People who teach, present or stream alone from a desk move about, and a fixed webcam loses them. A consumer brand wants a small USB webcam that turns its own head to follow the speaker. It will sell it under its own name and have it made under contract.

The camera stands on a desk, a monitor or a tripod, often in a dim room. It must be silent, because it also records the voice. When nobody uses it, the lens turns down, so that people can see that it is off. One cable brings power and carries the picture. Users will push the head by hand.

The maker is a contract manufacturer of small cameras. Its moulds and dies take at most three side slides, and its final line has no place for adhesive to cure.

| Need | Target or limit |
|---|---|
| Yearly volume | 100,000 |
| Width and depth, at any pan angle | 42 × 42 mm at most |
| Height, lens level | 55 mm at most |
| Mass | 75 g at most |
| Pan | at least 130° each way, 120°/s |
| Tilt | at least 60° up and 80° down, 120°/s |
| Supply | USB-C, 5 V, 3 W while streaming and tracking |
| Image sensor | 1/1.5 inch or larger, with autofocus |
| Push on the head, any direction | 10 N without damage |
| Tripod | 1/4-20 UNC screw, ISO 1222 |
| Monitor mount | the brand's magnetic mount, flat face 30 mm across |
| Factory cost | 70 US dollars at most |

The designer's answer:

Heights are from the underside of the foot. The lens looks along −y, and x runs along the tilt axis.

**What the head asks of its motors**

1. *Torque is small.* I allow 19 g for the head and 0.5 mm of imbalance: 0.019 × 9.81 × 0.5 = 0.09 mN·m. Reaching 120°/s in 0.1 s takes 21 rad/s². With the head as a solid block, that adds 0.03 mN·m. For pan I put all 36 g of the moving parts at 16 mm: 0.036 × 0.016² × 21 = 0.19 mN·m.

2. *Direct drive.* A geared servo would be cheaper, but its gears whine beside the microphones and their backlash shows in the picture. The loads don't need gearing. Frameless motors rated at 2 mN·m (pan) and 1 mN·m (tilt) leave a margin for the cables' twist, which has to be measured.

**Holding a head by one side**

3. *One arm.* A fork would hold the head better and would fit. It loses on cost, because it adds a second arm and another bearing seat that must line up with the first two. One arm puts both tilt bearings in one tube, held by a drum on the right.

4. *The motor goes round the bearings.* Stacked above them, the pan motor and its coil ends would add 2.0 + 2 × 0.7 = 3.4 mm of height and lengthen the lever on the bearings. So each stator sits on its bearing tube, with the magnet ring outside it.

5. *The 10 N push sizes the joints.* Ball rows are 4.2 apart. With the head tilted, its corner reaches 54.7 high, and the upper pan row at 15.0 takes 10 × (54.7 − 10.8) / 4.2 = 105 N. An MR84 bearing is rated at 140 N static. At the head's far edge the lever to the outer tilt row is at most 30, so the inner row takes 10 × 30 / 4.2 = 71 N, against 115 N for an MR74. The pan shaft, 3.99 outside and 2.8 inside, bends at 10 × 39.7 / 4.7 = 84 MPa, which hardened 420 stainless, yielding above 1,000 MPa, carries easily.

**Twenty camera wires through two turning joints**

6. *Limited travel, no slip rings.* Fast video through slip rings is costly, and the brief doesn't ask for endless turning. The wires twist inside hollow shafts instead. Two bundles of Ø1.0 and a harness of Ø0.9 fit in a circle of about 2.1. The PTFE liner leaves 2.6 and the shaft bore is 2.8. This sets the 4 mm journal.

7. *Angle sensing round the cables.* A sensor on the shaft's end would block the bore. A ring magnet sits on each collar nut instead, and a board with a hole and a gap for the cables surrounds it. Four Hall sensors in opposed pairs cancel the part of the monitor mount's field that spreads out from the axis.

8. *Stops protect the wires.* A 20° lug under the turntable meets a 40° block, which leaves 150° each way. On the head, a 40° lug runs in a 220° track, which leaves 90° each way. How many turns the wires outlast has to be tested.

**A large sensor in a small head**

9. The camera is a bought 1/1.28-inch autofocus module, 16 × 16. Its can sets the head at 23.4 wide and 20.9 high, with a side wall 3.5 thick to hold the tilt shaft. The lens therefore sits 2.8 left of the pan axis. Two dowels fix the module's roll.

10. The tilt axis is at 38.9. The head's corners sweep 15.8 and clear the turntable top, at 21.6, by 1.5.

**Three watts and no fan**

11. *Aluminium bodies.* Moulded plastic would be cheaper and lighter, but it would trap the heat at the processor and sensor. Milled bodies would break the cost aim. Die-cast A380 spreads the heat and suits 100,000 a year. Only seats, holes, recesses and the tilt stop are machined.

12. The processor gives 1.2 W through two pads into the bottom cover. Each pad is 7 × 7, squeezed to 0.55, at 3 W/m·K: 1.2 × 0.00055 / (3 × 0.000049) = 4.5 K, so 9 K for both.

**A foot for three ways of standing**

13. The silicone foot is 30 across, like the mount's face. Behind it lies a zinc-plated steel plate for the magnets, with a stainless tripod thread in the middle. A welded cap stops too long a screw before it reaches the electronics.

**Making**

- Base shell, bottom cover, pan carrier, pan hub, yoke, head shell and module bracket: die-cast A380, then machined. No die or mould needs more than three slides; the yoke needs the most, for the drum's two faces and the light window.
- Shafts: turned, hardened and ground. Collars and spacers: turned brass, the same in both joints.
- Tilt bearing tube and drum cap: turned 6061-T6.
- Grille, arm cover and rear cover: blanked 5052 sheet, anodised.
- Red ring, light guide and lens surround: injection-moulded. Foot, boots and grommet: moulded silicone.
- Hall board: one design, used twice.
- Bought: motors, bearings, magnets, camera module, window, connectors, M1.6 screws.

**Assembly and service**

1. Head: press in the tilt shaft and bond the rotor. Lead the camera harness in through the shaft, then fit camera, board, front parts and rear cover.
2. Yoke: bond the light guide, bearing tube, inner bearing and stator. Slide the head's shaft through and close the joint with spacer, wave washer, outer bearing and collar, then add its Hall board.
3. Hub: press in the pan shaft, bond the rotor, fit the turntable board and screw the hub into the yoke. Add grommet, arm cover, drum cap and grille.
4. Carrier: bond the upper bearing and stator, then screw it into the base shell.
5. Final line: lower the yoke in, close the pan joint from below and add its Hall board. Slide the main board back 1.3, so that its USB socket enters the wall. Screw it down, plug in the cables, then add cover and foot.

Every bond that must cure, also those of the mount plate and the ring magnets, is made on the bench before step 5. For service the foot peels off to show four screws, and each joint opens by its collar, the tilt joint's only after the pressed drum cap is prised off. Two screws beside the USB socket take the cable's pull into the carrier.

**Check against the brief**

- Width and depth: met. The base is 36.6 square, and the drum's corners sweep a 39.5 circle.
- Height, lens level: met, 49.4 mm.
- Mass: not yet shown. The aim is 63 g; the pieces' volumes add up to nearer 68 g, without cables, small board parts and paint. The full sum has to be held against the 75 g before release.
- Pan: 150° each way, met. Tilt: 90° each way, met. 120°/s: to be tested with the harness fitted.
- Lens down when nobody uses it: missed. The head turns down far enough, but with the power off nothing holds it there.
- Supply: one cable, as asked; 5 V and 3 W by estimate, to be tested. That is 0.6 A, more than the 0.5 A a plain USB 2.0 port promises; the brand has to say whether the camera must run on one. Full focus with both motors at peak needs about 1.1 A, so firmware must allow it only on stronger ports.
- Sensor: met, 1/1.28 inch with autofocus; its picture in a dim room is to be tested.
- 10 N push: bearings and pan shaft hold by the sums above, and the tilt shaft has the same section and a shorter lever; the pressed shaft seats, bonds and screws are to be tested.
- Silence: there are no gears and no fan; to be tested.
- Tripod thread: 1/4-20 UNC, as asked; its depth of 5.2 to the cap has to be checked against ISO 1222. Monitor mount: the foot matches its face, but the magnets' hold on the plate through 1.0 of silicone is to be tested.
- Volume: the casting and stamping tools suit 100,000 a year; die life and the line's rate have to be worked out.
- Cost: not costed; this must be done before release, against the 70 US dollars. The single arm, castings, shared joint parts and lack of slip rings serve it.

Weak spots, all still open:

- A fall on the head can overload the bearings, and the envelope leaves little room for larger ones. The brand has to name the drop to survive, so that the load can be worked out.
- Over about 7,000 mm² of skin at 10 W/m²·K, 3 W means a rise of some 43 K. The casing will feel hot, and this must be tested. In a room at 25 °C it would reach 68 °C, which can burn a hand that pushes the head, so the firmware must slow the processor and the frame rate in time to keep the skin within the touch limit of IEC 62368-1. How much picture that costs has to be worked out.
- A mount with a two-pole magnet may shift the angle reading by about 2°. I have to ask the brand how its mount is magnetised; two poles would call for a shield under the pan Hall board.
- Neither joint has a brake, so with the power off the twisted wires may turn the head out of its sleeping position. Before release the head needs a catch that holds the lens down without power but yields to a hand, and the model doesn't have one yet. Its hold has to be worked out once the wires' twist is measured: it must outdo that twist and the head's imbalance, yet let go below the tilt motor's peak of 2 mN·m. Whether the tilt motor can pull free of it has to be tested.

design.py (build123d, millimetres) builds the pieces and their assembly, and ends with product, the parts list, where each made piece names the folder of its shop programs. Its other words: bodies: what moves as one, the first standing still; joins: how the copies of a body hold; joints: a tree, each at 0 in the pose drawn; flexible: thin and springy; stops: copies that meet at the end of a range; cables: drawn only; order: each copy with the way it comes from, and how far; show: about six seconds of the product at work; yearly: how many are made in a year; spec: the ratings, loads, sizes and flows of such a product; drives: what moves each axis; tools: tool points with their payload. Part 1 of 3:

FILE: design.py
"""Two-axis tracking webcam: a base, a panning yoke with one arm, and a tilting camera head.

Base and yoke pieces have their origin on the pan axis, head pieces on the tilt axis with the lens along -y.
"""
import math

from build123d import *


# ---------------------------------------------------------------- axes
TILT_Z = 38.9  # the tilt axis crosses the pan axis at this height
POSE_TILT = 15
PAN_TRAVEL, TILT_TRAVEL = 150, 90  # each way, between the stops

# ---------------------------------------------------------------- common
DRAFT = 2  # on cored faces
STOCK = 0.3  # left on cast faces that are machined
LEAD = 0.3  # lead-in chamfer
EDGE = 0.15  # edge break
BOND = 0.02  # play of a bonded round seat
PRESS = 0.03  # interference of a pressed round seat
FIT = 0.01  # play of a bearing ring that slides
SLIP = 0.05  # play or draft of a short seat
SEAM = 0.1  # gap round an inset cover or a cast pilot
THREAD, PITCH, TAP_DRILL, CLEARANCE = 1.6, 0.35, 1.25, 1.8  # M1.6
TAP_RUN = 0.55  # thread past a screw's tip, and drilled hole past the thread
SCREW_HEAD, LOW_HEAD = (3.2, 1.3), (2.8, 0.85)  # across and high: ISO 7045, and JCIS 10-70 no. 0 class 3
POST_D = 3.6  # screw bosses, at their tips
PEG_D, PEG_HIGH, PEG_HOLE = 1.5, 1.2, 1.6  # clocking pegs
BOARD = 0.8

# ---------------------------------------------------------------- base
BASE = (36.6, 36.6, 11, 60)  # width, depth, corner radius, radius of the bowed sides
BASE_TOP, SEAM_Z, BASE_LEAN, BASE_CHAMFER, SEAM_CHAMFER = 18.3, 3.8, 0.2, 0.9, 0.1
BASE_WALL = 1.2
WELL_D, WELL_Z = 32.6, 16.5  # the turntable sinks into this opening
PILOT_D, LEDGE_Z = 30.6, 11.8  # the pan carrier's seat
CARRIER_SCREWS, CARRIER_PEG = [(13.3, 10.7), (-13.3, 10.7), (13.3, -10.7)], (-13.3, -10.7)
USB_OPENING, USB_SHELL, USB_MOUTH, USB_LONG = (9.3, 3.7), (8.94, 3.26), (8.34, 2.56), 7.3  # USB Type-C receptacle
USB_Y = 17.9
COVER_Z, COVER_ROUND = 0.6, 3.1
COVER_FLOOR, COVER_WALL, LIP_HIGH, LIP_PLAY = 2.8, 2.4, 1.0, 0.15
COVER_SCREWS = [(x * 9.6, y * 11.2) for x in (1, -1) for y in (1, -1)]
COVER_SEAT_Z, COVER_COUNTERBORE, COVER_PAD_D = 2.6, 3.6, 5.8
FOOT_INSET, FOOT_ROUND, FOOT_SPIGOT, FOOT_Z = 3.3, 0.5, 3.8, 1.0
PLATE_D, PLATE_HOLE, PLATE_T = 22, 10.6, 0.8  # steel for the magnetic mount
TRIPOD, TRIPOD_PITCH = 6.35, 1.27  # 1/4-20 UNC tripod socket, ISO 1222
INSERT_D, INSERT_FLANGE, INSERT_Z = 8, 8.8, (0.3, 4.0, 5.5)  # mouth, flange, top
INSERT_BOSS, INSERT_CAP = 10.2, (7.8, 0.8)
COVER_KEY, COVER_KEY_D = (-12.9, -5.2), 2.4  # turned round, the cover stands on a screw of the main board

# ---------------------------------------------------------------- main board
MAIN_Z, MAIN_SLIDE = 6.0, 1.3  # it slides back to bring its socket into the wall
MAIN_BODY, MAIN_TABS, MAIN_ROUND = (16, -7.7, 8.9), (7.2, -15.2, 16.55), (1.5, 1.0)  # half width, front, rear
MAIN_WINDOW, MAIN_SLOT = 8.4, (16, 3.2)  # the insert's cap stands in it, and the harnesses go down through it
MAIN_SCREWS = [(12.9, 5.2), (-12.9, 5.2), (12.9, -5.2)]
USB_SCREWS, USB_POST_D, USB_EAR_D = [(6.5, 14.5), (-6.5, 14.5)], 3.2, 3.4  # on both sides of the socket, they take the cable's pull into the carrier
CHIP, CHIP_HIGH, CHIP_AT, BACKING_POST = 8, 0.9, (0, -9.7), (0, -13.8)
CAN, CAN_T, CAN_NOTCH = 10, 0.2, 0.6
SHIELD_CLIP, CLIP_T = (2.4, 1.0), 0.1  # length and height; the strip of all clips
SHIELD_CLIPS = [(CHIP_AT[0] + side * (CAN - CAN_T) / 2, CHIP_AT[1] + y, 90) for y in (-3, 0.6) for side in (1, -1)]
PAD, PAD_T, PAD_SQUEEZED = 7, 0.75, 0.55

# ---------------------------------------------------------------- connectors
PIN_PITCH, SOCKET_END, SOCKET_W, SOCKET_HIGH, SOCKET_WALL = 0.4, 1.0, 2.0, 0.6, 0.4
PLUG_W, PLUG_T = 1.6, 0.6  # plain wires leave a plug at one end, so that it passes a bore of 1.8 and draws them after it
LEAD_PINS, CAMERA_PINS, MODULE_PINS, MOTOR_PINS = 12, 20, 30, 6
COAX_D, COAX_PITCH, COAX_END, COAX_FAN = 0.24, 0.25, 1.1, 2.5  # 44 AWG micro-coaxial wires, side by side in one row; length in which they gather
COAX_SOCKET_W, COAX_PLUG_W = 2.4, 2.2  # with its wires folded along it, the plug passes the liners endwise
FLEX_T, FLEX_TAB_W = 0.15, 3  # the camera module's flex, and its stiffened end
CAMERA_BUNDLES, BUNDLE_D = 2, 1.0  # ten wires each, which need 3.81 diameters, in a wrap of PTFE tape
YOKE_HARNESS_D, LEAD_D, MOTOR_LEAD_D = 0.9, 0.7, 0.5
MOTOR_LEAD_TURN = 20  # a motor's lead turns by this angle on the Hall board, into its plug
CABLE_HIGH, CLIP_LONG, CLIP_MOUTH = 0.65, 1.4, 0.8  # a cable's middle over the board; a clip's mouth as a share of the cable
PLUG_PAD, PLUG_PAD_T, PLUG_PAD_SQUEEZED = (3.6, 2), 0.75, 0.5
HALL_PAD, HALL_PAD_T = (2.6, 1.6), 1.2  # squeezed to 0.8 by the main board, and to 0.9 by the drum cap
MAIN_SOCKETS = {"camera": (-13.4, -0.3, 90), "yoke": (12.2, 0.55, 180), "pan": (8.6, -4.9, 270)}  # x, y, angle; on the underside
TABLE_SOCKETS = {"yoke": (-8.7, -0.7, 0), "tilt": (6.2, -3.6, 0)}
HEAD_SOCKETS = {"harness": (-3.4, 1, 270), "module": (-7, 0.8, 270)}
COAX_CLIP = COAX_PLUG_W / 2 + COAX_FAN + CLIP_LONG / 2  # from the socket's middle; each harness is gripped before its plugs
CLIPS = {"yoke": (9.2, 0.55, 0), "table": (-5.6, -0.7, 0),
         **{name: (x + COAX_CLIP, y, 0) for name, (x, y, _) in (("camera", MAIN_SOCKETS["camera"]), ("head", HEAD_SOCKETS["harness"]))}}

# ---------------------------------------------------------------- joints
PAN_BEARING, TILT_BEARING = (4, 8, 2), (4, 7, 2)  # MR84 and MR74: bore, outside, width
BEARING_SPAN = 4.2  # between the ball rows of a joint
RACE, CAGE_BACK, RING_CHAMFER = 0.45, 0.15, 0.1  # face of a bearing ring, and how far the cage lies behind it
PAN_MOTOR, TILT_MOTOR = (9.6, 17.2, 2.0, 20), (8.2, 13.2, 1.8, 15.6)  # stator bore, stator outside, stack, rotor outside
SLOTS, POLES, AIR_GAP, END_TURNS, OVERHANG = 12, 14, 0.2, 0.7, 0.3
BACK_IRON, TOOTH_TIP = 0.6, 0.4
POLE_T, POLE_GAP = 0.4, 0.6  # a rotor's sintered magnets, and the gap between two; the rest of its wall is steel
PAN_ROTOR_LEDGE, TILT_ROTOR_LEDGE = 0.8, 0.6  # the shoulder on which a rotor stops
JOURNAL, SHAFT_BORE, NUT_PITCH = 4, 2.8, 0.35  # both shafts end in M4 x 0.35, DIN 13-3
PAN_SHAFT, TILT_SHAFT = (5, 5.6), (8, 8.8)  # pressed seat, flange
TILT_FLANGE_T, LINER_T = 0.2, 0.1
WASHER_HIGH, WASHER_T, SPACER_D = 0.4, 0.08, (4.05, 5)
COLLAR_LONG, COLLAR_FLANGE, COLLAR_SLOT = 1.3, 5.8, (1, 0.4)
MAGNET = (5, 6.8, 0.8)  # bore, outside, thickness
HALL_D, HALL_HOLE, HALL_GAP, HALL_LIFT = 16.2, 7.4, 4, 0.2  # it stands on its two posts, clear of the bearing tube
HALL_SCREW_R, HALL_SCREW_ANGLE, HALL_SOCKET_R, HALL_SOCKET_ANGLE, MOTOR_SOCKET_ANGLE = 6, 10, 6.6, 322, 226
CARRIER_Z, CARRIER_PLAY, PILOT_HIGH, PILOT_WALL = 10.6, 1.65, 1.0, 1.2
ACCESS_D, ACCESS_ANGLE, ACCESS_NOTCH = 3.5, 202, 20  # a driver reaches each hub screw here as the yoke is turned
PAN_TUBE_TOP, PAN_STACK_Z, PAN_SHOULDER_D = 16.0, 13.3, 10.4
STAGE_D, STAGE_Z, LEADS_HOLE, LEADS_AT = 17.2, 12.3, 2.2, (-1.2, 7)
STOP_R, STOP_Z, STOP_HALF = (11.8, 14.4), 14.6, 10  # the stop block, and half the angle of a stop lug
HUB_D, HUB_Z, HUB_BOSS = 29.6, (16.3, 17.7), (7.6, 18.7)
CUP_D, CUP_Z, HUB_LUG_R, HUB_LUG_Z = 22.2, 12.9, 13.6, 13.4
HUB_SCREW_R, HUB_SCREW_ANGLES, HUB_PEG_ANGLE = 12.9, (90, 202, 338), 165
TILT_TUBE_X, TILT_STACK_X, TUBE_SEAT_D, TUBE_FLANGE_D = 7.6, 8.15, 8.6, 9.2
WEB_X, CHAMBER_D, RECESS_D = (11.6, 13.6), 16.7, 15.2
TRACK_R, TRACK_W, TRACK_X = 8.1, 1.5, 12.6  # the tilt stop's track in the drum: middle, width and floor
TILT_LUG_R, TILT_LUG_X, TILT_LUG_HALF = 8.7, 12.4, 20  # the lug that runs in it is an arc of the boss's wall, milled on both sides

# ---------------------------------------------------------------- yoke
TABLE_D, TABLE_TOP = 31.6, 21.6
SKIRT_Z, SKIRT_BORE, CEILING_Z, CEILING_STEP_Y = 16.8, 29.2, 20.5, 1.2
ARM_X, ARM_W, ARM_FOOT_R, ARM_BLEND_R = 10.5, 11.8, 2, 1.3
DRUM_D, DRUM_X, CAP_D, CAP_T = 19, 17.3, 17.5, 0.6
CAP_SEAT_D, CAP_SKIRT, CAP_WALL, CAP_FLOOR, CAP_PRESS = 17.2, 1.2, 0.55, 0.4, 0.05
ARM_COVER_W, ARM_COVER_Z, ARM_COVER_T, ARM_COVER_R = 10.2, (21.8, 29.2), 0.5, 0.8
CHANNEL_W, CHANNEL_X, CHANNEL_Z, WEB_SLOT_Z = 6, 14.3, (23, 28.2), 33.7  # the cable way up the arm
ARM_PORT, ARM_PORT_X, ARM_PORT_CHAMFER = (2.5, 4), 12.9, 0.5  # from the turntable into the arm
GROMMET_HEAD, GROMMET_MOUTH, GROMMET_Z = 4.8, (1.8, 3.2), (22.5, 23.7)  # it grips between these heights
BUNDLES_AT, TILT_LEAD_AT = [(12.95, -0.15), (12.95, 0.9)], (12.95, -1.05)
LIGHT_Z, LIGHT_CHORD, LIGHT_HIGH = 19.8, 20.6, 1.1
GUIDE_T, GUIDE_CHORD, GUIDE_Z = 0.9, 21.4, (18.4, 20.4)
GRILLE_R, GRILLE_X, GRILLE_Y, GRILLE_T = 14.9, 9.8, 2.0, 0.3
GRILLE_CORNER = 0.9  # the thinnest tool that reaches its recess past the drum is 2 across
GRILLE_HOLE, GRILLE_PITCH, GRILLE_MARGIN = 0.35, 0.65, 0.6
TABLE_BOARD_Z, TABLE_BOARD_D, TABLE_BOARD_HOLE, LUG_NOTCH_D = 18.0, 26.6, 8.2, 4.6
TABLE_SCREWS = [(-6.2, 3.3), (-1, -7.4)]
MICS, MIC, MIC_PORT_D = [(-6.5, 7), (0, 7), (6.5, 7)], (3.5, 2.65, 1.0), 2
BOOT_WALL, BOOT_HIGH, BOOT_ROOF, BOOT_HOLE, BOOT_STRETCH = 0.7, 1.7, 0.5, 1.3, 1.06

# ---------------------------------------------------------------- head
HEAD = (23.4, 20.9, 6.5, 70)  # width, height, corner radius, radius of the bowed sides
HEAD_LENGTH, LENS_X, BOSS_X = 23.8, -2.8, 10.25
FLARE_SIDE, FLARE_TOP, FLARE_SINK = 1.9, 0.7, 0.04  # how far the boss spreads onto the shell, and runs in under it
RIM, RING_W, RING_DEEP, RING_DROP = 0.7, 0.75, 1.1, 0.45
WINDOW_T, BORDER, SURROUND_T = 0.6, 2.3, 1.0
BOWL = [(-10.1, (18.1, 15.8, 5.0, 40)), (-9.3, (16.7, 15.0, 5.8, 20)), (-8.8, (14.5, 14.0, 6.7, 9))]  # y and outline
RIB_D, RIBS, RIB_HIGH, RIB_RIM = (8.2, 13.8), 10, 0.15, 0.2
BARREL_D, BARREL_FACE_D, LENS_D, BARREL_Y, LENS_Y, LENS_SAG = 6.9, 5.5, 3.7, -8.5, -7.6, 0.45
REAR_T, REAR_LAND, BOND_LINE = 0.6, 1.0, 0.1  # the rear cover, the ledge that it is bonded on, and the adhesive
HEAD_WALL, SIDE_WALL_X, SIDE_WALL_Y, POCKET_X = 1.1, 5.4, (-9.0, -7.3), 7.2
MODULE, MODULE_ROUND, MODULE_Y = 16, 2.5, (-7.1, -0.8)
GASKET, GASKET_HOLE, GASKET_T = 15, 11.8, 1.0  # it lies on the module's can only, clear of the barrel that focuses
BULKHEAD_Y, HEAD_SCREW_Z = (1.4, 2.6), 6.2
DOWELS, DOWEL, DOWEL_OUT = [(-4, 5.6), (3.5, -5.6)], (2, 6), 1.6  # about the lens axis; size; how far they stand in the module
HARNESS_WAY, SEAT_WAY, FLEX_WAY = (1.6, 4), (3.4, 8.8), (-11.0, 9.4)  # edge in x, and height, of the ways past bracket and bulkhead
HEAD_BOARD_Y, HEAD_BOARD, HEAD_BOARD_SHIFT, HEAD_BOARD_NOTCH = 6.6, (16, 16.4, 4.6), -0.5, (2.9, 2.8)
PLUG_BRACKET_T, PLUG_BRACKET_W, PLUG_BRACKET_STEP, PLUG_BRACKET_ARM = 0.3, 3.8, 4.0, (7.8, 6.2)

FRONT, BACK = -HEAD_LENGTH / 2, HEAD_LENGTH / 2
USB_Z = MAIN_Z + BOARD + USB_SHELL[1] / 2
REAR_CEILING_Z = CEILING_Z - GRILLE_T
CAN_HIGH = CHIP_HIGH + PAD_SQUEEZED + CAN_T
PEDESTAL_Z = MAIN_Z - CAN_HIGH - PAD_SQUEEZED
SURROUND_Y = FRONT + RING_DEEP
REAR_WALL, REAR_DEEP = RIM + SEAM + REAR_LAND, REAR_T + BOND_LINE
CAP_SEAT_DEEP = CAP_T + CAP_SKIRT + SEAM
PLUG_HIGH = SOCKET_HIGH + PLUG_T
PLUG_PEDESTAL_Z = MAIN_Z - PLUG_HIGH - PLUG_PAD_SQUEEZED
TUBE_LONG, SPACER_LONG = BEARING_SPAN + PAN_BEARING[2], BEARING_SPAN - PAN_BEARING[2]
PAN_TUBE, TILT_TUBE = (PAN_TUBE_TOP - TUBE_LONG, PAN_TUBE_TOP), (TILT_TUBE_X, TILT_TUBE_X + TUBE_LONG)
PAN_HALL_Z, TILT_HALL_X = PAN_TUBE[0] - HALL_LIFT, TILT_TUBE[1] + HALL_LIFT
UPWARD = (Align.CENTER, Align.CENTER, Align.MIN)
DOWNWARD = (Align.CENTER, Align.CENTER, Align.MAX)


# ================================================================ sketches and features used by several pieces
def polar(radius, angle):
    return radius * math.cos(math.radians(angle)), radius * math.sin(math.radians(angle))


def lean(depth, angle=DRAFT):
    return depth * math.tan(math.radians(angle))


def cushion_arcs(size, inset=0):
    """A rounded rectangle with bowed sides as eight tangent arcs, anticlockwise: start, end and centre of each."""
    width, height, corner, bow = size[0] - 2 * inset, size[1] - 2 * inset, size[2] - inset, size[3] - inset
    side, top = Vector(width / 2 - bow, 0), Vector(0, height / 2 - bow)
    span = top - side
    centre = (side + top) / 2 + Vector(-span.Y, span.X).normalized() * math.sqrt((bow - corner) ** 2 - span.length**2 / 4)
    a, b = (centre + (centre - hub).normalized() * corner for hub in (side, top))
    flip = lambda p, x, y: (p.X * x, p.Y * y)
    points = [flip(a, 1, -1), flip(a, 1, 1), flip(b, 1, 1), flip(b, -1, 1), flip(a, -1, 1), flip(a, -1, -1), flip(b, -1, -1), flip(b, 1, -1)]
    centres = [flip(side, 1, 1), flip(centre, 1, 1), flip(top, 1, 1), flip(centre, -1, 1), flip(side, -1, 1), flip(centre, -1, -1), flip(top, 1, -1), flip(centre, 1, -1)]
    return list(zip(points, points[1:] + points[:1], centres))


def cushion(size, inset=0):
    with BuildSketch() as outline:
        with BuildLine():
            for start, end, centre in cushion_arcs(size, inset):
                RadiusArc(start, end, -math.dist(start, centre))
        make_face()
    return outline.sketch


def base_level(inset, z):
    return Plane.XY.offset(z) * cushion(BASE, inset)


def lens_plane(y):
    """Square to the lens axis, facing forward."""
    return Plane(origin=(LENS_X, y, 0), x_dir=(1, 0, 0), z_dir=(0, -1, 0))


def head_level(inset, y, size=HEAD):
    return lens_plane(y) * cushion(size, inset)


def drum_plane(x, z=TILT_Z):
    """Square to the tilt axis, facing right."""
    return Plane(origin=(x, 0, z), x_dir=(0, 1, 0), z_dir=(1, 0, 0))


def section(points, plane=Plane.XZ):
    """A closed half section, to revolve."""
    with BuildSketch() as half:
        with BuildLine():
            Polyline(*points, close=True)
        make_face()
    return plane * half.sketch


def sector(inner, outer, middle, half):
    """Part of a ring, half degrees to each side of the middle."""
    with BuildSketch() as part:
        with BuildLine():
            CenterArc((0, 0), outer, middle - half, 2 * half)
            CenterArc((0, 0), inner, middle - half, 2 * half)
            for end in (middle - half, middle + half):
                Line(polar(inner, end), polar(outer, end))
        make_face()
    return part.sketch


def stop_arc(half):
    """The tilt stop's track or lug, half degrees to each side of the top; their round ends bed in each other."""
    with BuildSketch() as arc:
        with BuildLine() as middle:
            CenterArc((0, 0), TRACK_R, 90 - half, 2 * half)
        SlotArc(middle.line.edge(), TRACK_W)
    return arc.sketch


def thread_depths(engaged):
    """How deep a blind hole is tapped and drilled for a screw that goes in this far."""
    return engaged + TAP_RUN, engaged + 2 * TAP_RUN


def blind_thread(engaged):
    """A tapped hole that goes down from each current location."""
    tapped, drilled = thread_depths(engaged)
    Cylinder(THREAD / 2, tapped, align=DOWNWARD, mode=Mode.SUBTRACT)
    Cylinder(TAP_DRILL / 2, drilled, align=DOWNWARD, mode=Mode.SUBTRACT)


def post(high, tip=POST_D):
    """A drafted boss that rises from each current location."""
    Cone(tip / 2 + lean(high, 1.5), tip / 2, high, align=UPWARD)


def under(z):
    """A face that looks down, with x and y as seen from above."""
    return lambda points: [Location((x, y, z), (180, 0, 0)) for x, y in points]


HALL_SCREWS = [polar(HALL_SCREW_R, HALL_SCREW_ANGLE + turn) for turn in (0, 180)]
PAN_HALL_SCREWS = [(x, -y) for x, y in HALL_SCREWS]  # that board hangs face down
HUB_SCREWS = [polar(HUB_SCREW_R, angle) for angle in HUB_SCREW_ANGLES]
HUB_PEG = polar(HUB_SCREW_R, HUB_PEG_ANGLE)
HALL_SOCKET = (*polar(HALL_SOCKET_R, HALL_SOCKET_ANGLE), HALL_SOCKET_ANGLE + 90)
MOTOR_SOCKET = (*polar(HALL_SOCKET_R, MOTOR_SOCKET_ANGLE), MOTOR_SOCKET_ANGLE + 90)
SHORT, MIDDLE, LONG, THROUGH = 2.5, 3, 4, 8  # screw lengths
CARRIER_ENGAGED = LONG - (LEDGE_Z - CARRIER_Z)
COVER_ENGAGED = LONG - (SEAM_Z - COVER_SEAT_Z)
MAIN_ENGAGED, USB_ENGAGED = MIDDLE - BOARD, SHORT - BOARD
HUB_ENGAGED = MIDDLE - (HUB_Z[1] - HUB_Z[0])


# ================================================================ base
def make_base_shell(machined=True):
    bore = PILOT_D / 2 - (0 if machined else STOCK)
    with BuildPart() as shell:
        loft([base_level(SEAM_CHAMFER, SEAM_Z), base_level(0, SEAM_Z + SEAM_CHAMFER), base_level(BASE_LEAN, BASE_TOP - BASE_CHAMFER),
              base_level(BASE_LEAN + BASE_CHAMFER, BASE_TOP)], ruled=True)
        loft([base_level(BASE_WALL, SEAM_Z), base_level(BASE_WALL + lean(LEDGE_Z - SEAM_Z), LEDGE_Z)], ruled=True, mode=Mode.SUBTRACT)
        mouth = [(bore + LEAD, LEDGE_Z), (bore, LEDGE_Z + LEAD)] if machined else [(bore - lean(WELL_Z - LEDGE_Z, 3), LEDGE_Z)]
        revolve(section([(0, LEDGE_Z), *mouth, (bore, WELL_Z), (WELL_D / 2 - lean(BASE_TOP - WELL_Z), WELL_Z), (WELL_D / 2, BASE_TOP), (0, BASE_TOP)]),
                Axis.Z, mode=Mode.SUBTRACT)
        with BuildSketch(Plane.XZ.offset(-BASE[1] / 2)):  # USB Type-C opening
            with Locations((0, USB_Z)):
                RectangleRounded(*USB_OPENING, 1.4)
        extrude(amount=2 * BASE_WALL, mode=Mode.SUBTRACT)
        if machined:
            with Locations(*under(LEDGE_Z)(CARRIER_SCREWS)):
                blind_thread(CARRIER_ENGAGED)
            with Locations(*under(LEDGE_Z)([CARRIER_PEG])):
                Hole(PEG_HOLE / 2, PEG_HIGH + TAP_RUN)
    return shell.part


def make_bottom_cover(machined=True):
    top, lip = SEAM_Z + LIP_HIGH, BASE_WALL + LIP_PLAY
    with BuildPart() as cover:
        extrude(base_level(0, COVER_Z), SEAM_Z - COVER_Z)
        fillet(cover.edges().group_by(Axis.Z)[0], COVER_ROUND - SEAM_CHAMFER)
        chamfer(cover.edges().group_by(Axis.Z)[-1], SEAM_CHAMFER)
        loft([base_level(lip, SEAM_Z), base_level(lip + lean(LIP_HIGH, 4), top)], ruled=True)  # register in the shell
        loft([base_level(COVER_WALL + lean(top - COVER_FLOOR, 4), COVER_FLOOR), base_level(COVER_WALL, top)], ruled=True, mode=Mode.SUBTRACT)
        with BuildSketch(Plane.XY.offset(COVER_FLOOR)):  # screw pads, tied to the wall
            with Locations(*[(x, y + math.copysign(COVER_PAD_D / 4, y)) for x, y in COVER_SCREWS]):
                SlotCenterToCenter(COVER_PAD_D / 2, COVER_PAD_D, rotation=90)
            add(cushion(BASE, lip + LEAD), mode=Mode.INTERSECT)
        extrude(amount=SEAM_Z - COVER_FLOOR)
        with BuildSketch(Plane.XY.offset(COVER_FLOOR)):  # pedestal under the processor
            with Locations((0, CHIP_AT[1] + PAD / 4)):
                RectangleRounded(PAD + 1, 1.5 * PAD + 1, 1)
        extrude(amount=PEDESTAL_Z - COVER_FLOOR, taper=DRAFT)
        for x, y, angle in MAIN_SOCKETS.values():  # pedestals under the plugs; those at the sides run into the wall
            wide, deep = reversed(PLUG_PAD) if angle % 180 else PLUG_PAD
            to_wall = BASE[0] / 2 - COVER_WALL - abs(x) - wide / 2 + LEAD
            longer = to_wall if to_wall < POST_D else 0
            for z in (COVER_FLOOR, PLUG_PEDESTAL_Z):
                with BuildSketch(Plane.XY.offset(z)):
                    with Locations((x + math.copysign(longer / 2, x), y)):
                        more = 2 * (LEAD - lean(z - COVER_FLOOR))
                        RectangleRounded(wide + more + longer, deep + more, 0.5)
            loft(ruled=True)
        with Locations((*COVER_KEY, COVER_FLOOR)):
            post(MAIN_Z - 2 * SEAM - COVER_FLOOR, COVER_KEY_D)
        with Locations((0, 0, COVER_FLOOR)):
            post(INSERT_Z[1] - COVER_FLOOR, INSERT_BOSS)
        extrude(base_level(FOOT_SPIGOT, COVER_Z), FOOT_Z - COVER_Z, mode=Mode.SUBTRACT)
        with BuildSketch(Plane.XY.offset(FOOT_Z)):  # bed of the mount plate
            Circle(PLATE_D / 2 + LIP_PLAY)
            Circle(INSERT_BOSS / 2, mode=Mode.SUBTRACT)
        extrude(amount=PLATE_T, mode=Mode.SUBTRACT)
        with Locations(*[(x, y, COVER_SEAT_Z) for x, y in COVER_SCREWS]):
            Cone(COVER_COUNTERBORE / 2, COVER_COUNTERBORE / 2 - lean(COVER_SEAT_Z - FOOT_Z, 3), COVER_SEAT_Z - FOOT_Z, align=DOWNWARD, mode=Mode.SUBTRACT)
        with Locations((0, 0, FOOT_Z)):
            if machined:
                Cylinder(INSERT_D / 2, top, align=UPWARD, mode=Mode.SUBTRACT)
            else:
                Cone(INSERT_D / 2 - STOCK - lean(top, 4), INSERT_D / 2 - STOCK, top, align=UPWARD, mode=Mode.SUBTRACT)
        if machined:
            with Locations((0, 0, INSERT_Z[1])):
                Cone(INSERT_D / 2, INSERT_D / 2 + EDGE, EDGE, align=DOWNWARD, mode=Mode.SUBTRACT)
            with Locations(*[(x, y, SEAM_Z) for x, y in COVER_SCREWS]):
                Hole(CLEARANCE / 2, SEAM_Z - FOOT_Z)
    return cover.part


def make_foot_pad():
    with BuildPart() as foot:
        extrude(base_level(FOOT_INSET, 0), COVER_Z)
        fillet(foot.edges().group_by(Axis.Z)[0], FOOT_ROUND)
        extrude(base_level(FOOT_SPIGOT + SEAM, COVER_Z), FOOT_Z - COVER_Z)
        Hole(INSERT_FLANGE / 2)
    return foot.part


def make_mount_plate():
    with BuildPart() as plate:
        with BuildSketch():
            Circle(PLATE_D / 2)
            Circle(PLATE_HOLE / 2, mode=Mode.SUBTRACT)
        extrude(amount=PLATE_T)
    return plate.part


INSERT_BODY, INSERT_NECK, INSERT_LONG = INSERT_D / 2 + PRESS, INSERT_Z[1] - INSERT_Z[0], INSERT_Z[2] - INSERT_Z[0]
INSERT_OUTLINE = [(INSERT_BODY - LEAD, 0), (INSERT_BODY, LEAD), (INSERT_BODY, INSERT_NECK), (INSERT_FLANGE / 2, INSERT_NECK), (INSERT_FLANGE / 2, INSERT_LONG)]


def make_tripod_insert():
    """Knurled, and pressed in from inside, so that the tripod screw draws its flange home."""
    with BuildPart() as insert:
        revolve(section([(TRIPOD / 2, 0), *INSERT_OUTLINE, (TRIPOD / 2, INSERT_LONG)]), Axis.Z)
    return insert.part


def make_insert_cap():
    """Laser-welded on the insert, it stops too long a tripod screw."""
    with BuildPart() as cap:
        Cylinder(INSERT_CAP[0] / 2, INSERT_CAP[1], align=UPWARD)
    return cap.part


def bearing_seats(bearing):
    """Radius and depth of each corner in a bearing tube: the bonded bearing's seat, a shoulder, and the seat in which the other slides on its wave washer."""
    _, outside, width = bearing
    bonded, sliding, shoulder, step = (outside + BOND) / 2, (outside + FIT) / 2, outside / 2 - RACE, BEARING_SPAN - WASHER_HIGH
    return [(bonded + EDGE, 0), (bonded, EDGE), (bonded, width), (shoulder, width), (shoulder, step), (sliding, step), (sliding, TUBE_LONG - EDGE), (sliding + EDGE, TUBE_LONG)]


def make_pan_carrier(machined=True):
    stock = 0 if machined else STOCK
    tube, lip = (PAN_MOTOR[0] - BOND) / 2, PAN_BEARING[1] / 2 - RACE
    pilot = PILOT_D / 2 - SEAM
    low, high = PAN_TUBE
    with BuildPart() as carrier:
        loft([base_level(CARRIER_PLAY, CARRIER_Z), base_level(CARRIER_PLAY + lean(LEDGE_Z - CARRIER_Z), LEDGE_Z)], ruled=True)
        revolve(section([(pilot - PILOT_WALL, LEDGE_Z), (pilot, LEDGE_Z), (pilot, LEDGE_Z + PILOT_HIGH - LEAD), (pilot - LEAD, LEDGE_Z + PILOT_HIGH),
                         (pilot - PILOT_WALL + EDGE, LEDGE_Z + PILOT_HIGH)], Plane.XZ.rotated((0, 0, ACCESS_ANGLE + ACCESS_NOTCH / 2))), Axis.Z, 360 - ACCESS_NOTCH)
        with Locations((*polar(HUB_SCREW_R, ACCESS_ANGLE), CARRIER_Z)):
            Cone(ACCESS_D / 2, ACCESS_D / 2 + SLIP, LEDGE_Z - CARRIER_Z, align=UPWARD, mode=Mode.SUBTRACT)
        if machined:
            neck = [(PAN_SHOULDER_D / 2, PAN_STACK_Z), (tube, PAN_STACK_Z), (tube, high - EDGE), (tube - EDGE, high)]
        else:
            neck = [(tube + stock, high)]
        revolve(section([(0, low), (PAN_SHOULDER_D / 2 - EDGE, low), (PAN_SHOULDER_D / 2, CARRIER_Z), (STAGE_D / 2, LEDGE_Z), (STAGE_D / 2 - LEAD, STAGE_Z),
                         (PAN_SHOULDER_D / 2 + SLIP, STAGE_Z), *neck, (0, high)]), Axis.Z)  # stage and bearing tube
        extrude(Plane.XY.offset(LEDGE_Z) * sector(*STOP_R, 90, 180 - PAN_TRAVEL - STOP_HALF), STOP_Z - LEDGE_Z, dir=(0, 0, 1))  # pan stop
        with Locations((*CARRIER_PEG, LEDGE_Z)):
            post(PEG_HIGH, PEG_D - SEAM)
        with Locations(*under(CARRIER_Z)(COVER_SCREWS)):
            post(CARRIER_Z - SEAM_Z)
        with Locations(*under(CARRIER_Z)(MAIN_SCREWS)):
            post(CARRIER_Z - MAIN_Z - BOARD)
        with Locations(*under(CARRIER_Z)(USB_SCREWS)):
            post(CARRIER_Z - MAIN_Z - BOARD, USB_POST_D)
        with Locations(*under(CARRIER_Z)([BACKING_POST])):  # it backs the board against the thermal pads
            post(CARRIER_Z - MAIN_Z - BOARD, PEG_D)
        with Locations(*under(CARRIER_Z)(PAN_HALL_SCREWS)):
            post(CARRIER_Z - PAN_HALL_Z)
        if machined:
            revolve(section([(0, high), *[(radius, high - deep) for radius, deep in bearing_seats(PAN_BEARING)], (0, low)]), Axis.Z, mode=Mode.SUBTRACT)
            with Locations(*under(SEAM_Z)(COVER_SCREWS)):
                blind_thread(COVER_ENGAGED)
            with Locations(*under(MAIN_Z + BOARD)(MAIN_SCREWS)):
                blind_thread(MAIN_ENGAGED)
            with Locations(*under(MAIN_Z + BOARD)(USB_SCREWS)):
                blind_thread(USB_ENGAGED)
            with Locations(*under(PAN_HALL_Z)(PAN_HALL_SCREWS)):
                Hole(THREAD / 2, STAGE_Z - PAN_HALL_Z)
            with Locations(*under(CARRIER_Z)(CARRIER_SCREWS)):
                Hole(CLEARANCE / 2, LEDGE_Z - CARRIER_Z)
            with Locations(*under(CARRIER_Z)([LEADS_AT])):  # the stator's lead passes with its plug
                Hole(LEADS_HOLE / 2, STAGE_Z - CARRIER_Z)
        else:
            with Locations((0, 0, low)):
                Cone(lip - stock, lip - stock + lean(high - low, 4), high - low, align=UPWARD, mode=Mode.SUBTRACT)
    return carrier.part


# ================================================================ boards and what is soldered on them
def main_outline():
    with BuildSketch() as outline:
        for half, front, rear in (MAIN_BODY, MAIN_TABS):
            with Locations((0, (front + rear) / 2)):
                RectangleRounded(2 * half, rear - front, MAIN_ROUND[0])
        fillet([v for v in outline.vertices() if math.isclose(abs(v.X), MAIN_TABS[0]) and round(v.Y, 3) in MAIN_BODY[1:]], MAIN_ROUND[1])
        with Locations(*USB_SCREWS):
            Circle(USB_EAR_D / 2)
        fillet([v for v in outline.vertices() if abs(v.X) > USB_SCREWS[0][0] and abs(v.Y - USB_SCREWS[0][1]) < USB_EAR_D / 2], MAIN_ROUND[1])
        Circle(MAIN_WINDOW / 2, mode=Mode.SUBTRACT)
        RectangleRounded(*MAIN_SLOT, MAIN_ROUND[1], mode=Mode.SUBTRACT)
    return outline.sketch


def hall_outline():
    with BuildSketch() as outline:
        Circle(HALL_D / 2)
        Circle(HALL_HOLE / 2, mode=Mode.SUBTRACT)
        Rectangle(HALL_GAP, HALL_D, align=(Align.CENTER, Align.MAX), mode=Mode.SUBTRACT)  # the cables pass here
    return outline.sketch


def table_outline():
    with BuildSketch() as outline:
        Circle(TABLE_BOARD_D / 2)
        Circle(TABLE_BOARD_HOLE / 2, mode=Mode.SUBTRACT)
        with Locations(*HUB_SCREWS, HUB_PEG):
            Circle(LUG_NOTCH_D / 2, mode=Mode.SUBTRACT)
    return outline.sketch


def head_board_outline():
    edge, wide = HEAD_BOARD_NOTCH
    with BuildSketch() as outline:
        with Locations((HEAD_BOARD_SHIFT, 0)):
            RectangleRounded(*HEAD_BOARD)
        with Locations((edge, HEAD_SOCKETS["harness"][1])):
            SlotOverall(HEAD_BOARD[0], wide, align=(Align.MIN, Align.CENTER), mode=Mode.SUBTRACT)  # the harness passes here
    return outline.sketch


HEAD_SCREWS = [(0, HEAD_SCREW_Z), (0, -HEAD_SCREW_Z)]  # about the lens axis


def circuit_board(outline, screws):
    with BuildPart() as board:
        extrude(outline, BOARD)
        with Locations(*screws):
            Hole(CLEARANCE / 2)
    return board.part


def make_main_board():
    return circuit_board(main_outline(), MAIN_SCREWS + USB_SCREWS)


def make_hall_board():
    return circuit_board(hall_outline(), HALL_SCREWS)


def make_turntable_board():
    return circuit_board(table_outline(), TABLE_SCREWS)


def make_head_board():
    return circuit_board(head_board_outline(), HEAD_SCREWS)


def make_usb_socket():
    """USB Type-C receptacle; the origin is the middle of its mouth, which looks along +y."""
    with BuildPart() as socket:
        with BuildSketch(Plane.XZ):
            RectangleRounded(*USB_SHELL, 1.3)
        extrude(amount=USB_LONG)
        with BuildSketch(Plane.XZ):
            SlotOverall(*USB_MOUTH)
        extrude(amount=6.2, mode=Mode.SUBTRACT)
        with BuildSketch(Plane.XZ.offset(1.75)):  # tongue
            Rectangle(6.7, 0.7)
        extrude(amount=4.5)
    return socket.part


def make_processor():
    with BuildPart() as chip:
        Box(CHIP, CHIP, CHIP_HIGH, align=UPWARD)
    return chip.part


def make_shield_can():
    """Its lid lies on z = 0 and its four walls stand up. It is pushed into its clips after the board is soldered and inspected."""
    with BuildPart() as can:
        for plane in (Plane.XZ, Plane.YZ):
            with BuildSketch(plane) as channel:
                Rectangle(CAN, CAN_HIGH - CLIP_T, align=(Align.CENTER, Align.MIN))
                fillet(channel.vertices().group_by(Axis.Y)[0], 2 * CAN_T)
                with Locations((0, CAN_T)):
                    RectangleRounded(CAN - 2 * CAN_T, 2 * CAN_HIGH, CAN_T, align=(Align.CENTER, Align.MIN), mode=Mode.SUBTRACT)
            extrude(amount=CAN / 2 - CAN_NOTCH, both=True)
    return can.part


def make_shield_clip():
    """Its jaws are drawn a little closer than the can's wall."""
    long, high = SHIELD_CLIP
    with BuildPart() as clip:
        with BuildSketch(Plane.YZ):
            with BuildLine():
                Polyline((0, 0), (CAN_T + CLIP_T, 0), (CAN_T / 2 - PRESS + CLIP_T, 0.7 * high), (CAN_T + CLIP_T, high), (CAN_T, high), (CAN_T / 2 - PRESS, 0.7 * high),
                         (CAN_T - PRESS, CLIP_T), (0, CLIP_T))
                mirror(about=Plane.YZ)
            make_face()
        extrude(amount=long / 2, both=True)
    return clip.part


def make_cable_clip(cable, count=1):
    """Soldered on a board; so many cables snap in from above and lie side by side."""
    span = (count - 1) * cable
    with BuildPart() as clip:
        with BuildSketch(Plane.YZ):
            Rectangle(span + cable, CABLE_HIGH, align=(Align.CENTER, Align.MIN))
            with Locations((0, CABLE_HIGH)):
                for across, mode in ((cable + 2 * (CLIP_T - BOND), Mode.ADD), (cable - 2 * BOND, Mode.SUBTRACT)):
                    if span:
                        SlotCenterToCenter(span, across, mode=mode)
                    else:
                        Circle(across / 2, mode=mode)
                Rectangle(span + CLIP_MOUTH * cable, cable, align=(Align.CENTER, Align.MIN), mode=Mode.SUBTRACT)
        extrude(amount=CLIP_LONG / 2, both=True)
    return clip.part


def soft_pad(width, depth, thickness):
    with BuildPart() as pad:
        with BuildSketch():
            RectangleRounded(width, depth, 0.5)
        extrude(amount=thickness)
    return pad.part


def make_thermal_pad():
    return soft_pad(PAD, PAD, PAD_T)


def make_plug_pad():
    """Foam that keeps a plug in its socket."""
    return soft_pad(*PLUG_PAD, PLUG_PAD_T)


def make_hall_plug_pad():
    """Thicker foam, stuck on each plug of a Hall board. Its back has a slip film, on which the main board slides home."""
    return soft_pad(*HALL_PAD, HALL_PAD_T)


def socket_size(pins):
    """Length and width of a socket with two rows."""
    return (pins / 2 - 1) * PIN_PITCH + 2 * SOCKET_END, SOCKET_W


LEAD_SIZE, MODULE_SIZE, MOTOR_SIZE = (socket_size(pins) for pins in (LEAD_PINS, MODULE_PINS, MOTOR_PINS))
COAX_SIZE = ((CAMERA_PINS - 1) * COAX_PITCH + 2 * COAX_END, COAX_SOCKET_W)


def keyed_tongue(size, grip=0):
    """One cut corner lets the plug in one way only."""
    with BuildSketch() as tongue:
        Rectangle(size[0] - 2 * SOCKET_WALL, size[1] - 2 * SOCKET_WALL + grip)
        chamfer(tongue.vertices().sort_by(Axis((0, 0, 0), (1, 1, 0)))[0], SOCKET_WALL)
    return tongue.sketch


def make_socket(size):
    with BuildPart() as socket:
        Box(*size, SOCKET_HIGH, align=UPWARD)
        extrude(Plane.XY.offset(SOCKET_HIGH) * keyed_tongue(size), -SOCKET_WALL, mode=Mode.SUBTRACT)
    return socket.part


def make_plug(size, wide=PLUG_W):
    """It has its socket's origin."""
    with BuildPart() as plug:
        with Locations((0, 0, SOCKET_HIGH)):
            Box(size[0], wide, PLUG_T, align=UPWARD)
        extrude(Plane.XY.offset(SOCKET_HIGH) * keyed_tongue(size, 2 * PRESS), -SOCKET_WALL)
    return plug.part


def make_camera_plug():
    """The wires leave its long edge side by side, above the socket's wall, with their shields on a ground bar in its shell; they gather into the two bundles."""
    with BuildPart() as plug:
        add(make_plug(COAX_SIZE, COAX_PLUG_W))
        with BuildSketch(Plane.XZ.offset(-COAX_PLUG_W / 2)):
            with Locations((0, SOCKET_HIGH + PLUG_T / 2)):
                SlotCenterToCenter((CAMERA_PINS - 1) * COAX_PITCH, COAX_D)
        with BuildSketch(Plane.XZ.offset(-COAX_PLUG_W / 2 - COAX_FAN)):
            with Locations((0, CABLE_HIGH)):
                SlotCenterToCenter((CAMERA_BUNDLES - 1) * BUNDLE_D, BUNDLE_D)
        loft(ruled=True)
    return plug.part


def make_microphone():
    with BuildPart() as microphone:
        Box(*MIC, align=UPWARD)
        with Locations((0, 0, MIC[2])):
            Hole(0.25, 0.3)  # sound port
    return microphone.part


def make_microphone_boot():
    with BuildPart() as boot:
        with BuildSketch():
            RectangleRounded(MIC[0] + 2 * BOOT_WALL, MIC[1] + 2 * BOOT_WALL, BOOT_WALL)
        extrude(amount=BOOT_HIGH)
        Box(MIC[0] / BOOT_STRETCH, MIC[1] / BOOT_STRETCH, BOOT_HIGH - BOOT_ROOF, align=UPWARD, mode=Mode.SUBTRACT)
        Hole(BOOT_HOLE / 2)
    return boot.part


# ================================================================ the parts of a joint, in two sizes
def make_inner_ring(bearing):
    bore, _, width = bearing
    with BuildPart() as ring:
        with BuildSketch():
            Circle(bore / 2 + RACE)
            Circle(bore / 2, mode=Mode.SUBTRACT)
        extrude(amount=width)
        chamfer(ring.edges().filter_by(GeomType.CIRCLE).sort_by(SortBy.RADIUS)[:2], RING_CHAMFER)
    return ring.part

def make_outer_ring(bearing):
    bore, outside, width = bearing
    gap, face, rim = bore / 2 + RACE + BOND, outside / 2 - RACE, outside / 2
    with BuildPart() as ring:
        revolve(section([(gap, CAGE_BACK), (face, CAGE_BACK), (face, 0), (rim, 0), (rim, width), (face, width), (face, width - CAGE_BACK), (gap, width - CAGE_BACK)]), Axis.Z)
        chamfer(ring.edges().filter_by(GeomType.CIRCLE).sort_by(SortBy.RADIUS)[-2:], RING_CHAMFER)
    return ring.part


def make_spacer():
    """It stands between the inner rings, which the collar clamps against the shaft's shoulder."""
    with BuildPart() as spacer:
        with BuildSketch():
            Circle(SPACER_D[1] / 2)
            Circle(SPACER_D[0] / 2, mode=Mode.SUBTRACT)
        extrude(amount=SPACER_LONG)
    return spacer.part


def shaft_outline(shaft, shoulder, flange, seat):
    """Radius and place of each corner of a hollow shaft's outside, from its free end: thread and journal, the shoulder for the inner ring, flange and pressed seat."""
    run, abutment, pressed = (JOURNAL - FIT) / 2, JOURNAL / 2 + RACE, (shaft[0] + PRESS) / 2
    journal = COLLAR_LONG + TUBE_LONG
    face, end = journal + shoulder, journal + shoulder + flange + seat
    step = [(abutment, journal), (abutment, face)] if shoulder else []
    return [(run - EDGE, 0), (run, EDGE), (run, journal), *step, (shaft[1] / 2, face), (shaft[1] / 2, face + flange), (pressed, face + flange),
            (pressed, end - EDGE), (pressed - SEAM, end)]


PAN_SHAFT_Z, TILT_SHAFT_X = PAN_TUBE[0] - COLLAR_LONG, TILT_TUBE[1] + COLLAR_LONG
PAN_SHAFT_OUTLINE = shaft_outline(PAN_SHAFT, 0, HUB_Z[0] - PAN_TUBE[1], HUB_BOSS[1] - HUB_Z[0])
TILT_SHAFT_OUTLINE = shaft_outline(TILT_SHAFT, TILT_TUBE[0] - POCKET_X - TILT_FLANGE_T, TILT_FLANGE_T, POCKET_X - SIDE_WALL_X)
SHAFT_THREAD = COLLAR_LONG + EDGE


def hollow_shaft(outline):
    """Hardened, with journal and seat ground; both mouths are broken."""
    end, inside = outline[-1][1], SHAFT_BORE / 2
    with BuildPart() as shaft:
        revolve(section([*outline, (inside + EDGE, end), (inside, end - EDGE), (inside, EDGE), (inside + EDGE, 0)]), Axis.Z)
    return shaft.part


def make_pan_shaft():
    return hollow_shaft(PAN_SHAFT_OUTLINE)


def make_tilt_shaft():
    return hollow_shaft(TILT_SHAFT_OUTLINE)


def make_liner(outline):
    """Thin PTFE tube in which the wires twist; its ends flare into the shaft's mouths."""
    end, wall = outline[-1][1], SHAFT_BORE / 2
    outside = [(wall + EDGE, 0), (wall, EDGE), (wall, end - EDGE), (wall + EDGE, end)]
    with BuildPart() as liner:
        revolve(section([*outside, *[(radius - LINER_T, z) for radius, z in reversed(outside)]]), Axis.Z)
    return liner.part


def make_lead_bush():
    """Slit, it goes over the pan stator's lead behind the plug and lines the carrier's hole; its flange lies under z = 0."""
    with BuildPart() as bush:
        Cylinder(LEADS_HOLE / 2 + PRESS, STAGE_Z - CARRIER_Z, align=UPWARD)
        Cylinder(LEADS_HOLE / 2 + LEAD, LEAD, align=DOWNWARD)
        Hole(MOTOR_LEAD_D / 2 + EDGE)
        Box(SEAM, LEADS_HOLE, 3 * LEADS_HOLE, align=(Align.CENTER, Align.MIN, Align.CENTER), mode=Mode.SUBTRACT)
    return bush.part


COLLAR_SEAT = (MAGNET[0] - BOND) / 2
COLLAR_OUTLINE = [(COLLAR_SEAT - SEAM, 0), (COLLAR_SEAT, SEAM), (COLLAR_SEAT, MAGNET[2]), (COLLAR_FLANGE / 2, MAGNET[2]), (COLLAR_FLANGE / 2, COLLAR_LONG)]


def make_collar():
    """The shaft's nut, with a locking patch; it carries the encoder magnet. A hollow key, through which the harness hangs, turns it by its slots."""
    with BuildPart() as collar:
        revolve(section([(JOURNAL / 2, 0), *COLLAR_OUTLINE, (JOURNAL / 2, COLLAR_LONG)]), Axis.Z)
        Box(COLLAR_FLANGE, *COLLAR_SLOT, align=UPWARD, mode=Mode.SUBTRACT)
    return collar.part


def make_wave_washer(bearing):
    """It presses the outer rings apart."""
    wave = (WASHER_HIGH - WASHER_T) / 2
    rim = lambda radius: Edge.make_spline([(*polar(radius, a), wave + wave * math.cos(math.radians(3 * a))) for a in range(0, 360, 10)], periodic=True)
    with BuildPart() as washer:
        sheet = Face.make_surface_from_curves(rim(bearing[1] / 2 - RACE - SEAM), rim(bearing[1] / 2 - SLIP))
        extrude(sheet, amount=WASHER_T, dir=(0, 0, 1))
    return washer.part


def make_encoder_magnet():
    with BuildPart() as magnet:
        with BuildSketch():
            Circle(MAGNET[1] / 2)
            Circle(MAGNET[0] / 2, mode=Mode.SUBTRACT)
        extrude(amount=MAGNET[2])
    return magnet.part


def make_stator(motor):
    bore, outside, stack, _ = motor
    with BuildPart() as stator:
        with BuildSketch():
            Circle(outside / 2)
            Circle(outside / 2 - TOOTH_TIP, mode=Mode.SUBTRACT)
            with PolarLocations(outside / 2, SLOTS):
                Rectangle(4 * TOOTH_TIP, outside / 20, mode=Mode.SUBTRACT)  # slot mouths
            with PolarLocations(0, SLOTS, 180 / SLOTS):
                Rectangle((outside - TOOTH_TIP) / 2, outside / 12, align=(Align.MIN, Align.CENTER))  # teeth
            Circle(bore / 2 + BACK_IRON)
            Circle(bore / 2, mode=Mode.SUBTRACT)
        extrude(amount=stack)
    return stator.part


def make_windings(motor):
    """A coil on each tooth, all linked by their crossing wires."""
    bore, outside, stack, _ = motor
    root, tip, wide = bore / 2 + BACK_IRON + SLIP, outside / 2 - TOOTH_TIP - 0.2, outside / 12 + 2 * END_TURNS
    with BuildPart() as coil:
        with BuildSketch(Plane.YZ.offset(root)):
            with Locations((0, stack / 2)):
                RectangleRounded(wide, stack + 2 * END_TURNS, END_TURNS)
                Rectangle(outside / 12, stack, mode=Mode.SUBTRACT)
        extrude(amount=tip - root)
    with BuildPart() as windings:
        with PolarLocations(0, SLOTS, 180 / SLOTS):
            add(coil.part)
        with BuildSketch(Plane.XY.offset(stack + END_TURNS / 4)):
            Circle(root + END_TURNS / 2)
            Circle(root - END_TURNS / 4, mode=Mode.SUBTRACT)
        extrude(amount=END_TURNS / 2)
    return windings.part


def make_rotor(motor):
    """Magnets in a steel ring; it has the stator's origin."""
    _, stator, stack, outside = motor
    inner = stator / 2 + AIR_GAP
    with BuildPart() as rotor:
        with BuildSketch(Plane.XY.offset(-OVERHANG)):
            Circle(outside / 2)
            Circle(inner, mode=Mode.SUBTRACT)
            with PolarLocations(inner + POLE_T, POLES):
                Rectangle(2 * POLE_T, POLE_GAP, align=(Align.MAX, Align.CENTER), mode=Mode.SUBTRACT)  # between the magnets
        extrude(amount=stack + 2 * OVERHANG)
    return rotor.part


def make_screw(length, head=SCREW_HEAD):
    """M1.6 with a pan head; each has a locking patch on its thread."""
    across, high = head
    with BuildPart() as screw:
        Cylinder(across / 2, high, align=UPWARD)
        fillet(screw.edges().sort_by(Axis.Z)[-1], high / 2)
        Cylinder(THREAD / 2, length, align=DOWNWARD)
        chamfer(screw.edges().sort_by(Axis.Z)[0], 0.19)
        with BuildSketch(Plane.XY.offset(high)):  # cross recess
            Rectangle(1.7, 0.4)
            Rectangle(0.4, 1.7)
        extrude(amount=-0.6 * high, mode=Mode.SUBTRACT)
    return screw.part


# ================================================================ yoke
PAN_ROTOR_TOP = PAN_STACK_Z + PAN_MOTOR[2] + OVERHANG


def make_pan_hub(machined=True):
    low, high = HUB_Z
    rim, cup, seat = HUB_D / 2 - SEAM, CUP_D / 2, (PAN_MOTOR[3] + BOND) / 2
    shoulder = seat - PAN_ROTOR_LEDGE
    if machined:
        bore = [(PAN_SHAFT[0] / 2, HUB_BOSS[1]), (PAN_SHAFT[0] / 2, low + EDGE), (PAN_SHAFT[0] / 2 + EDGE, low)]
        inside = [(seat, PAN_ROTOR_TOP), (seat, CUP_Z + LEAD), (seat + LEAD, CUP_Z)]
    else:
        bore = [(PAN_SHAFT[0] / 2 - STOCK - lean(HUB_BOSS[1] - low, 5), HUB_BOSS[1]), (PAN_SHAFT[0] / 2 - STOCK, low)]
        inside = [(seat - STOCK - lean(PAN_ROTOR_TOP - CUP_Z, 4), PAN_ROTOR_TOP), (seat - STOCK, CUP_Z)]
    with BuildPart() as hub:
        revolve(section([*bore, (shoulder - SLIP, low), (shoulder, PAN_ROTOR_TOP), *inside, (cup - lean(low - CUP_Z), CUP_Z), (cup, low), (rim, low),
                         (rim, high - LEAD), (rim - LEAD, high), (HUB_BOSS[0] / 2, high), (HUB_BOSS[0] / 2 - SLIP, HUB_BOSS[1])]), Axis.Z)
        extrude(Plane.XY.offset(HUB_LUG_Z) * sector(cup - LEAD, HUB_LUG_R, 270, STOP_HALF), low - HUB_LUG_Z, dir=(0, 0, 1))  # pan stop lug
        with Locations((*HUB_PEG, high)):
            post(PEG_HIGH, PEG_D - SEAM)
        with Locations(*[(x, y, high) for x, y in TABLE_SCREWS]):
            post(TABLE_BOARD_Z - high)
        with Locations(*[(x, y, high) for x, y in MICS]):  # they back the board under the boots
            post(TABLE_BOARD_Z - high, PEG_D)
        if machined:
            with Locations(*[(x, y, TABLE_BOARD_Z) for x, y in TABLE_SCREWS]):
                Hole(THREAD / 2, TABLE_BOARD_Z - low)
            with Locations(*[(x, y, high) for x, y in HUB_SCREWS]):
                Hole(CLEARANCE / 2, high - low)
    return hub.part


def grille_outline(more=0):
    with BuildSketch() as outline:
        Circle(GRILLE_R + more)
        with Locations((GRILLE_X + more, GRILLE_Y - more)):
            Rectangle(TABLE_D, TABLE_D, align=(Align.MAX, Align.MIN), mode=Mode.INTERSECT)
        fillet(outline.vertices(), GRILLE_CORNER + more)
    return outline.sketch


def arm_cover_outline(more=0):
    with BuildSketch() as outline:
        RectangleRounded(ARM_COVER_W + 2 * more, ARM_COVER_Z[1] - ARM_COVER_Z[0] + 2 * more, ARM_COVER_R + more)
    return outline.sketch


def arm_port(z, flare=0, grip=0):
    """The opening from the turntable into the arm at this height; flare widens it toward the pan axis."""
    more = grip - lean(z - CEILING_Z - ARM_PORT_CHAMFER)
    with BuildSketch(Plane.XY.offset(z)) as port:
        with Locations((ARM_PORT_X - flare / 2, 0)):
            RectangleRounded(ARM_PORT[0] + flare + 2 * more, ARM_PORT[1] + 2 * more, ARM_COVER_R + more)
    return port.sketch


def yoke_skin():
    """Turntable, arm and drum as one blended body."""
    with BuildPart() as skin:
        with BuildSketch(Plane.YZ.offset(ARM_X)) as arm:
            with Locations((0, SKIRT_Z)):
                Rectangle(ARM_W, TILT_Z - DRUM_D / 4 - SKIRT_Z, align=(Align.CENTER, Align.MIN))
                Rectangle(TABLE_D, TABLE_TOP - SKIRT_Z, align=(Align.CENTER, Align.MIN))
            fillet([v for v in arm.vertices() if math.isclose(abs(v.X), ARM_W / 2) and math.isclose(v.Y, TABLE_TOP)], ARM_FOOT_R)
        extrude(amount=DRUM_X - ARM_X)
        with Locations((0, 0, SKIRT_Z)):
            Box(TABLE_D + 1, TABLE_D + 1, TABLE_TOP - SKIRT_Z, align=UPWARD)
            Cylinder(TABLE_D / 2, TILT_Z, rotation=(0, 0, 180), align=UPWARD, mode=Mode.INTERSECT)
        with BuildSketch(drum_plane(ARM_X)):
            with Locations(Rot(0, 0, 90)):
                Circle(DRUM_D / 2)
        extrude(amount=DRUM_X - ARM_X)
        on_drum = lambda p: math.isclose(math.hypot(p.Y, p.Z - TILT_Z), DRUM_D / 2, abs_tol=0.01) and ARM_X + EDGE < p.X < DRUM_X - EDGE and p.Z < TILT_Z
        fillet([edge for edge in skin.edges() if on_drum(edge @ 0.5)], ARM_BLEND_R)
    return skin.part


def make_yoke(machined=True):
    ledge = HUB_Z[1]
    with BuildPart() as yoke:
        add(yoke_skin())
        with BuildPart(mode=Mode.SUBTRACT):  # the room under the turntable's top
            with Locations((0, 0, SKIRT_Z)):
                Cone(SKIRT_BORE / 2, SKIRT_BORE / 2 - lean(CEILING_Z - SKIRT_Z, 1.5), CEILING_Z - SKIRT_Z, align=UPWARD)
            with Locations((0, CEILING_STEP_Y, REAR_CEILING_Z)):
                Box(TABLE_D, TABLE_D, GRILLE_T, align=(Align.CENTER, Align.MIN, Align.MIN), mode=Mode.SUBTRACT)
            with BuildSketch(Plane.XY.offset(ledge)):  # lugs for the hub
                for angle in (*HUB_SCREW_ANGLES, HUB_PEG_ANGLE):
                    with Locations(polar(HUB_SCREW_R + POST_D / 2, angle)):
                        SlotCenterToCenter(POST_D, POST_D, rotation=angle)
            extrude(amount=CEILING_Z - ledge, taper=-1.5, mode=Mode.SUBTRACT)
        with BuildSketch(Plane.XZ):  # window of the light bar
            with Locations((0, LIGHT_Z)):
                SlotOverall(LIGHT_CHORD + 2 * SEAM, LIGHT_HIGH + 2 * SEAM)
        window = extrude(amount=TABLE_D, mode=Mode.PRIVATE)
        add(window & Pos(0, -TABLE_D / 2 - SKIRT_BORE / 3.2, LIGHT_Z) * Box(TABLE_D, TABLE_D, TABLE_D, mode=Mode.PRIVATE), mode=Mode.SUBTRACT)
        # the cable way: up out of the turntable, along the arm under its cover, and through the drum's web
        extrude(drum_plane(ARM_X, sum(ARM_COVER_Z) / 2) * arm_cover_outline(SEAM), ARM_COVER_T, mode=Mode.SUBTRACT)
        with BuildSketch(drum_plane(ARM_X, sum(CHANNEL_Z) / 2)):
            RectangleRounded(CHANNEL_W, CHANNEL_Z[1] - CHANNEL_Z[0], ARM_COVER_R)
            with Locations((0, WEB_SLOT_Z - sum(CHANNEL_Z) / 2)):
                RectangleRounded(HALL_GAP, WEB_SLOT_Z - sum(CHANNEL_Z) / 2, ARM_COVER_R, align=(Align.CENTER, Align.MAX))
        extrude(amount=CHANNEL_X - ARM_X, taper=DRAFT, mode=Mode.SUBTRACT)
        loft([arm_port(REAR_CEILING_Z, ARM_PORT_CHAMFER + GRILLE_T), arm_port(CEILING_Z + ARM_PORT_CHAMFER), arm_port(CHANNEL_Z[0] + LEAD)], ruled=True, mode=Mode.SUBTRACT)
        # the drum: motor recess toward the head, Hall chamber under the cap
        with BuildSketch(drum_plane(ARM_X)):
            Circle(RECESS_D / 2)
        extrude(amount=WEB_X[0] - ARM_X, mode=Mode.SUBTRACT)
        with Locations(drum_plane(WEB_X[1])):
            Cone(CHAMBER_D / 2 - lean(DRUM_X - WEB_X[1]), CHAMBER_D / 2, DRUM_X - WEB_X[1], align=UPWARD, mode=Mode.SUBTRACT)
            with Locations(*HALL_SCREWS):
                post(TILT_HALL_X - WEB_X[1], POST_D - 0.6)
        with Locations(drum_plane(WEB_X[1])):
            Cylinder(TUBE_SEAT_D / 2 - (0 if machined else STOCK), WEB_X[1] - WEB_X[0], align=DOWNWARD, mode=Mode.SUBTRACT)
        if machined:
            extrude(Plane.XY.offset(TABLE_TOP) * grille_outline(SEAM), -GRILLE_T, mode=Mode.SUBTRACT)
            extrude(drum_plane(ARM_X) * stop_arc(TILT_TRAVEL + TILT_LUG_HALF), TRACK_X - ARM_X, dir=(1, 0, 0), mode=Mode.SUBTRACT)
            with Locations(drum_plane(DRUM_X)):
                Hole(CAP_D / 2 + SEAM, CAP_T)
                Hole(CAP_SEAT_D / 2, CAP_SEAT_DEEP)
            with Locations(drum_plane(TILT_HALL_X)):
                with Locations(*HALL_SCREWS):
                    Hole(THREAD / 2, TILT_HALL_X - WEB_X[0])
            revolve(section([(0, SKIRT_Z), (HUB_D / 2 + EDGE, SKIRT_Z), (HUB_D / 2, SKIRT_Z + EDGE), (HUB_D / 2, ledge), (0, ledge)]), Axis.Z, mode=Mode.SUBTRACT)
            with Locations(*under(ledge)(HUB_SCREWS)):
                blind_thread(HUB_ENGAGED)
            with Locations(*under(ledge)([HUB_PEG])):
                Hole(PEG_HOLE / 2, PEG_HIGH + TAP_RUN)
            with Locations(*under(REAR_CEILING_Z)(MICS)):
                Hole(MIC_PORT_D / 2, TABLE_TOP - REAR_CEILING_Z)
    return yoke.part
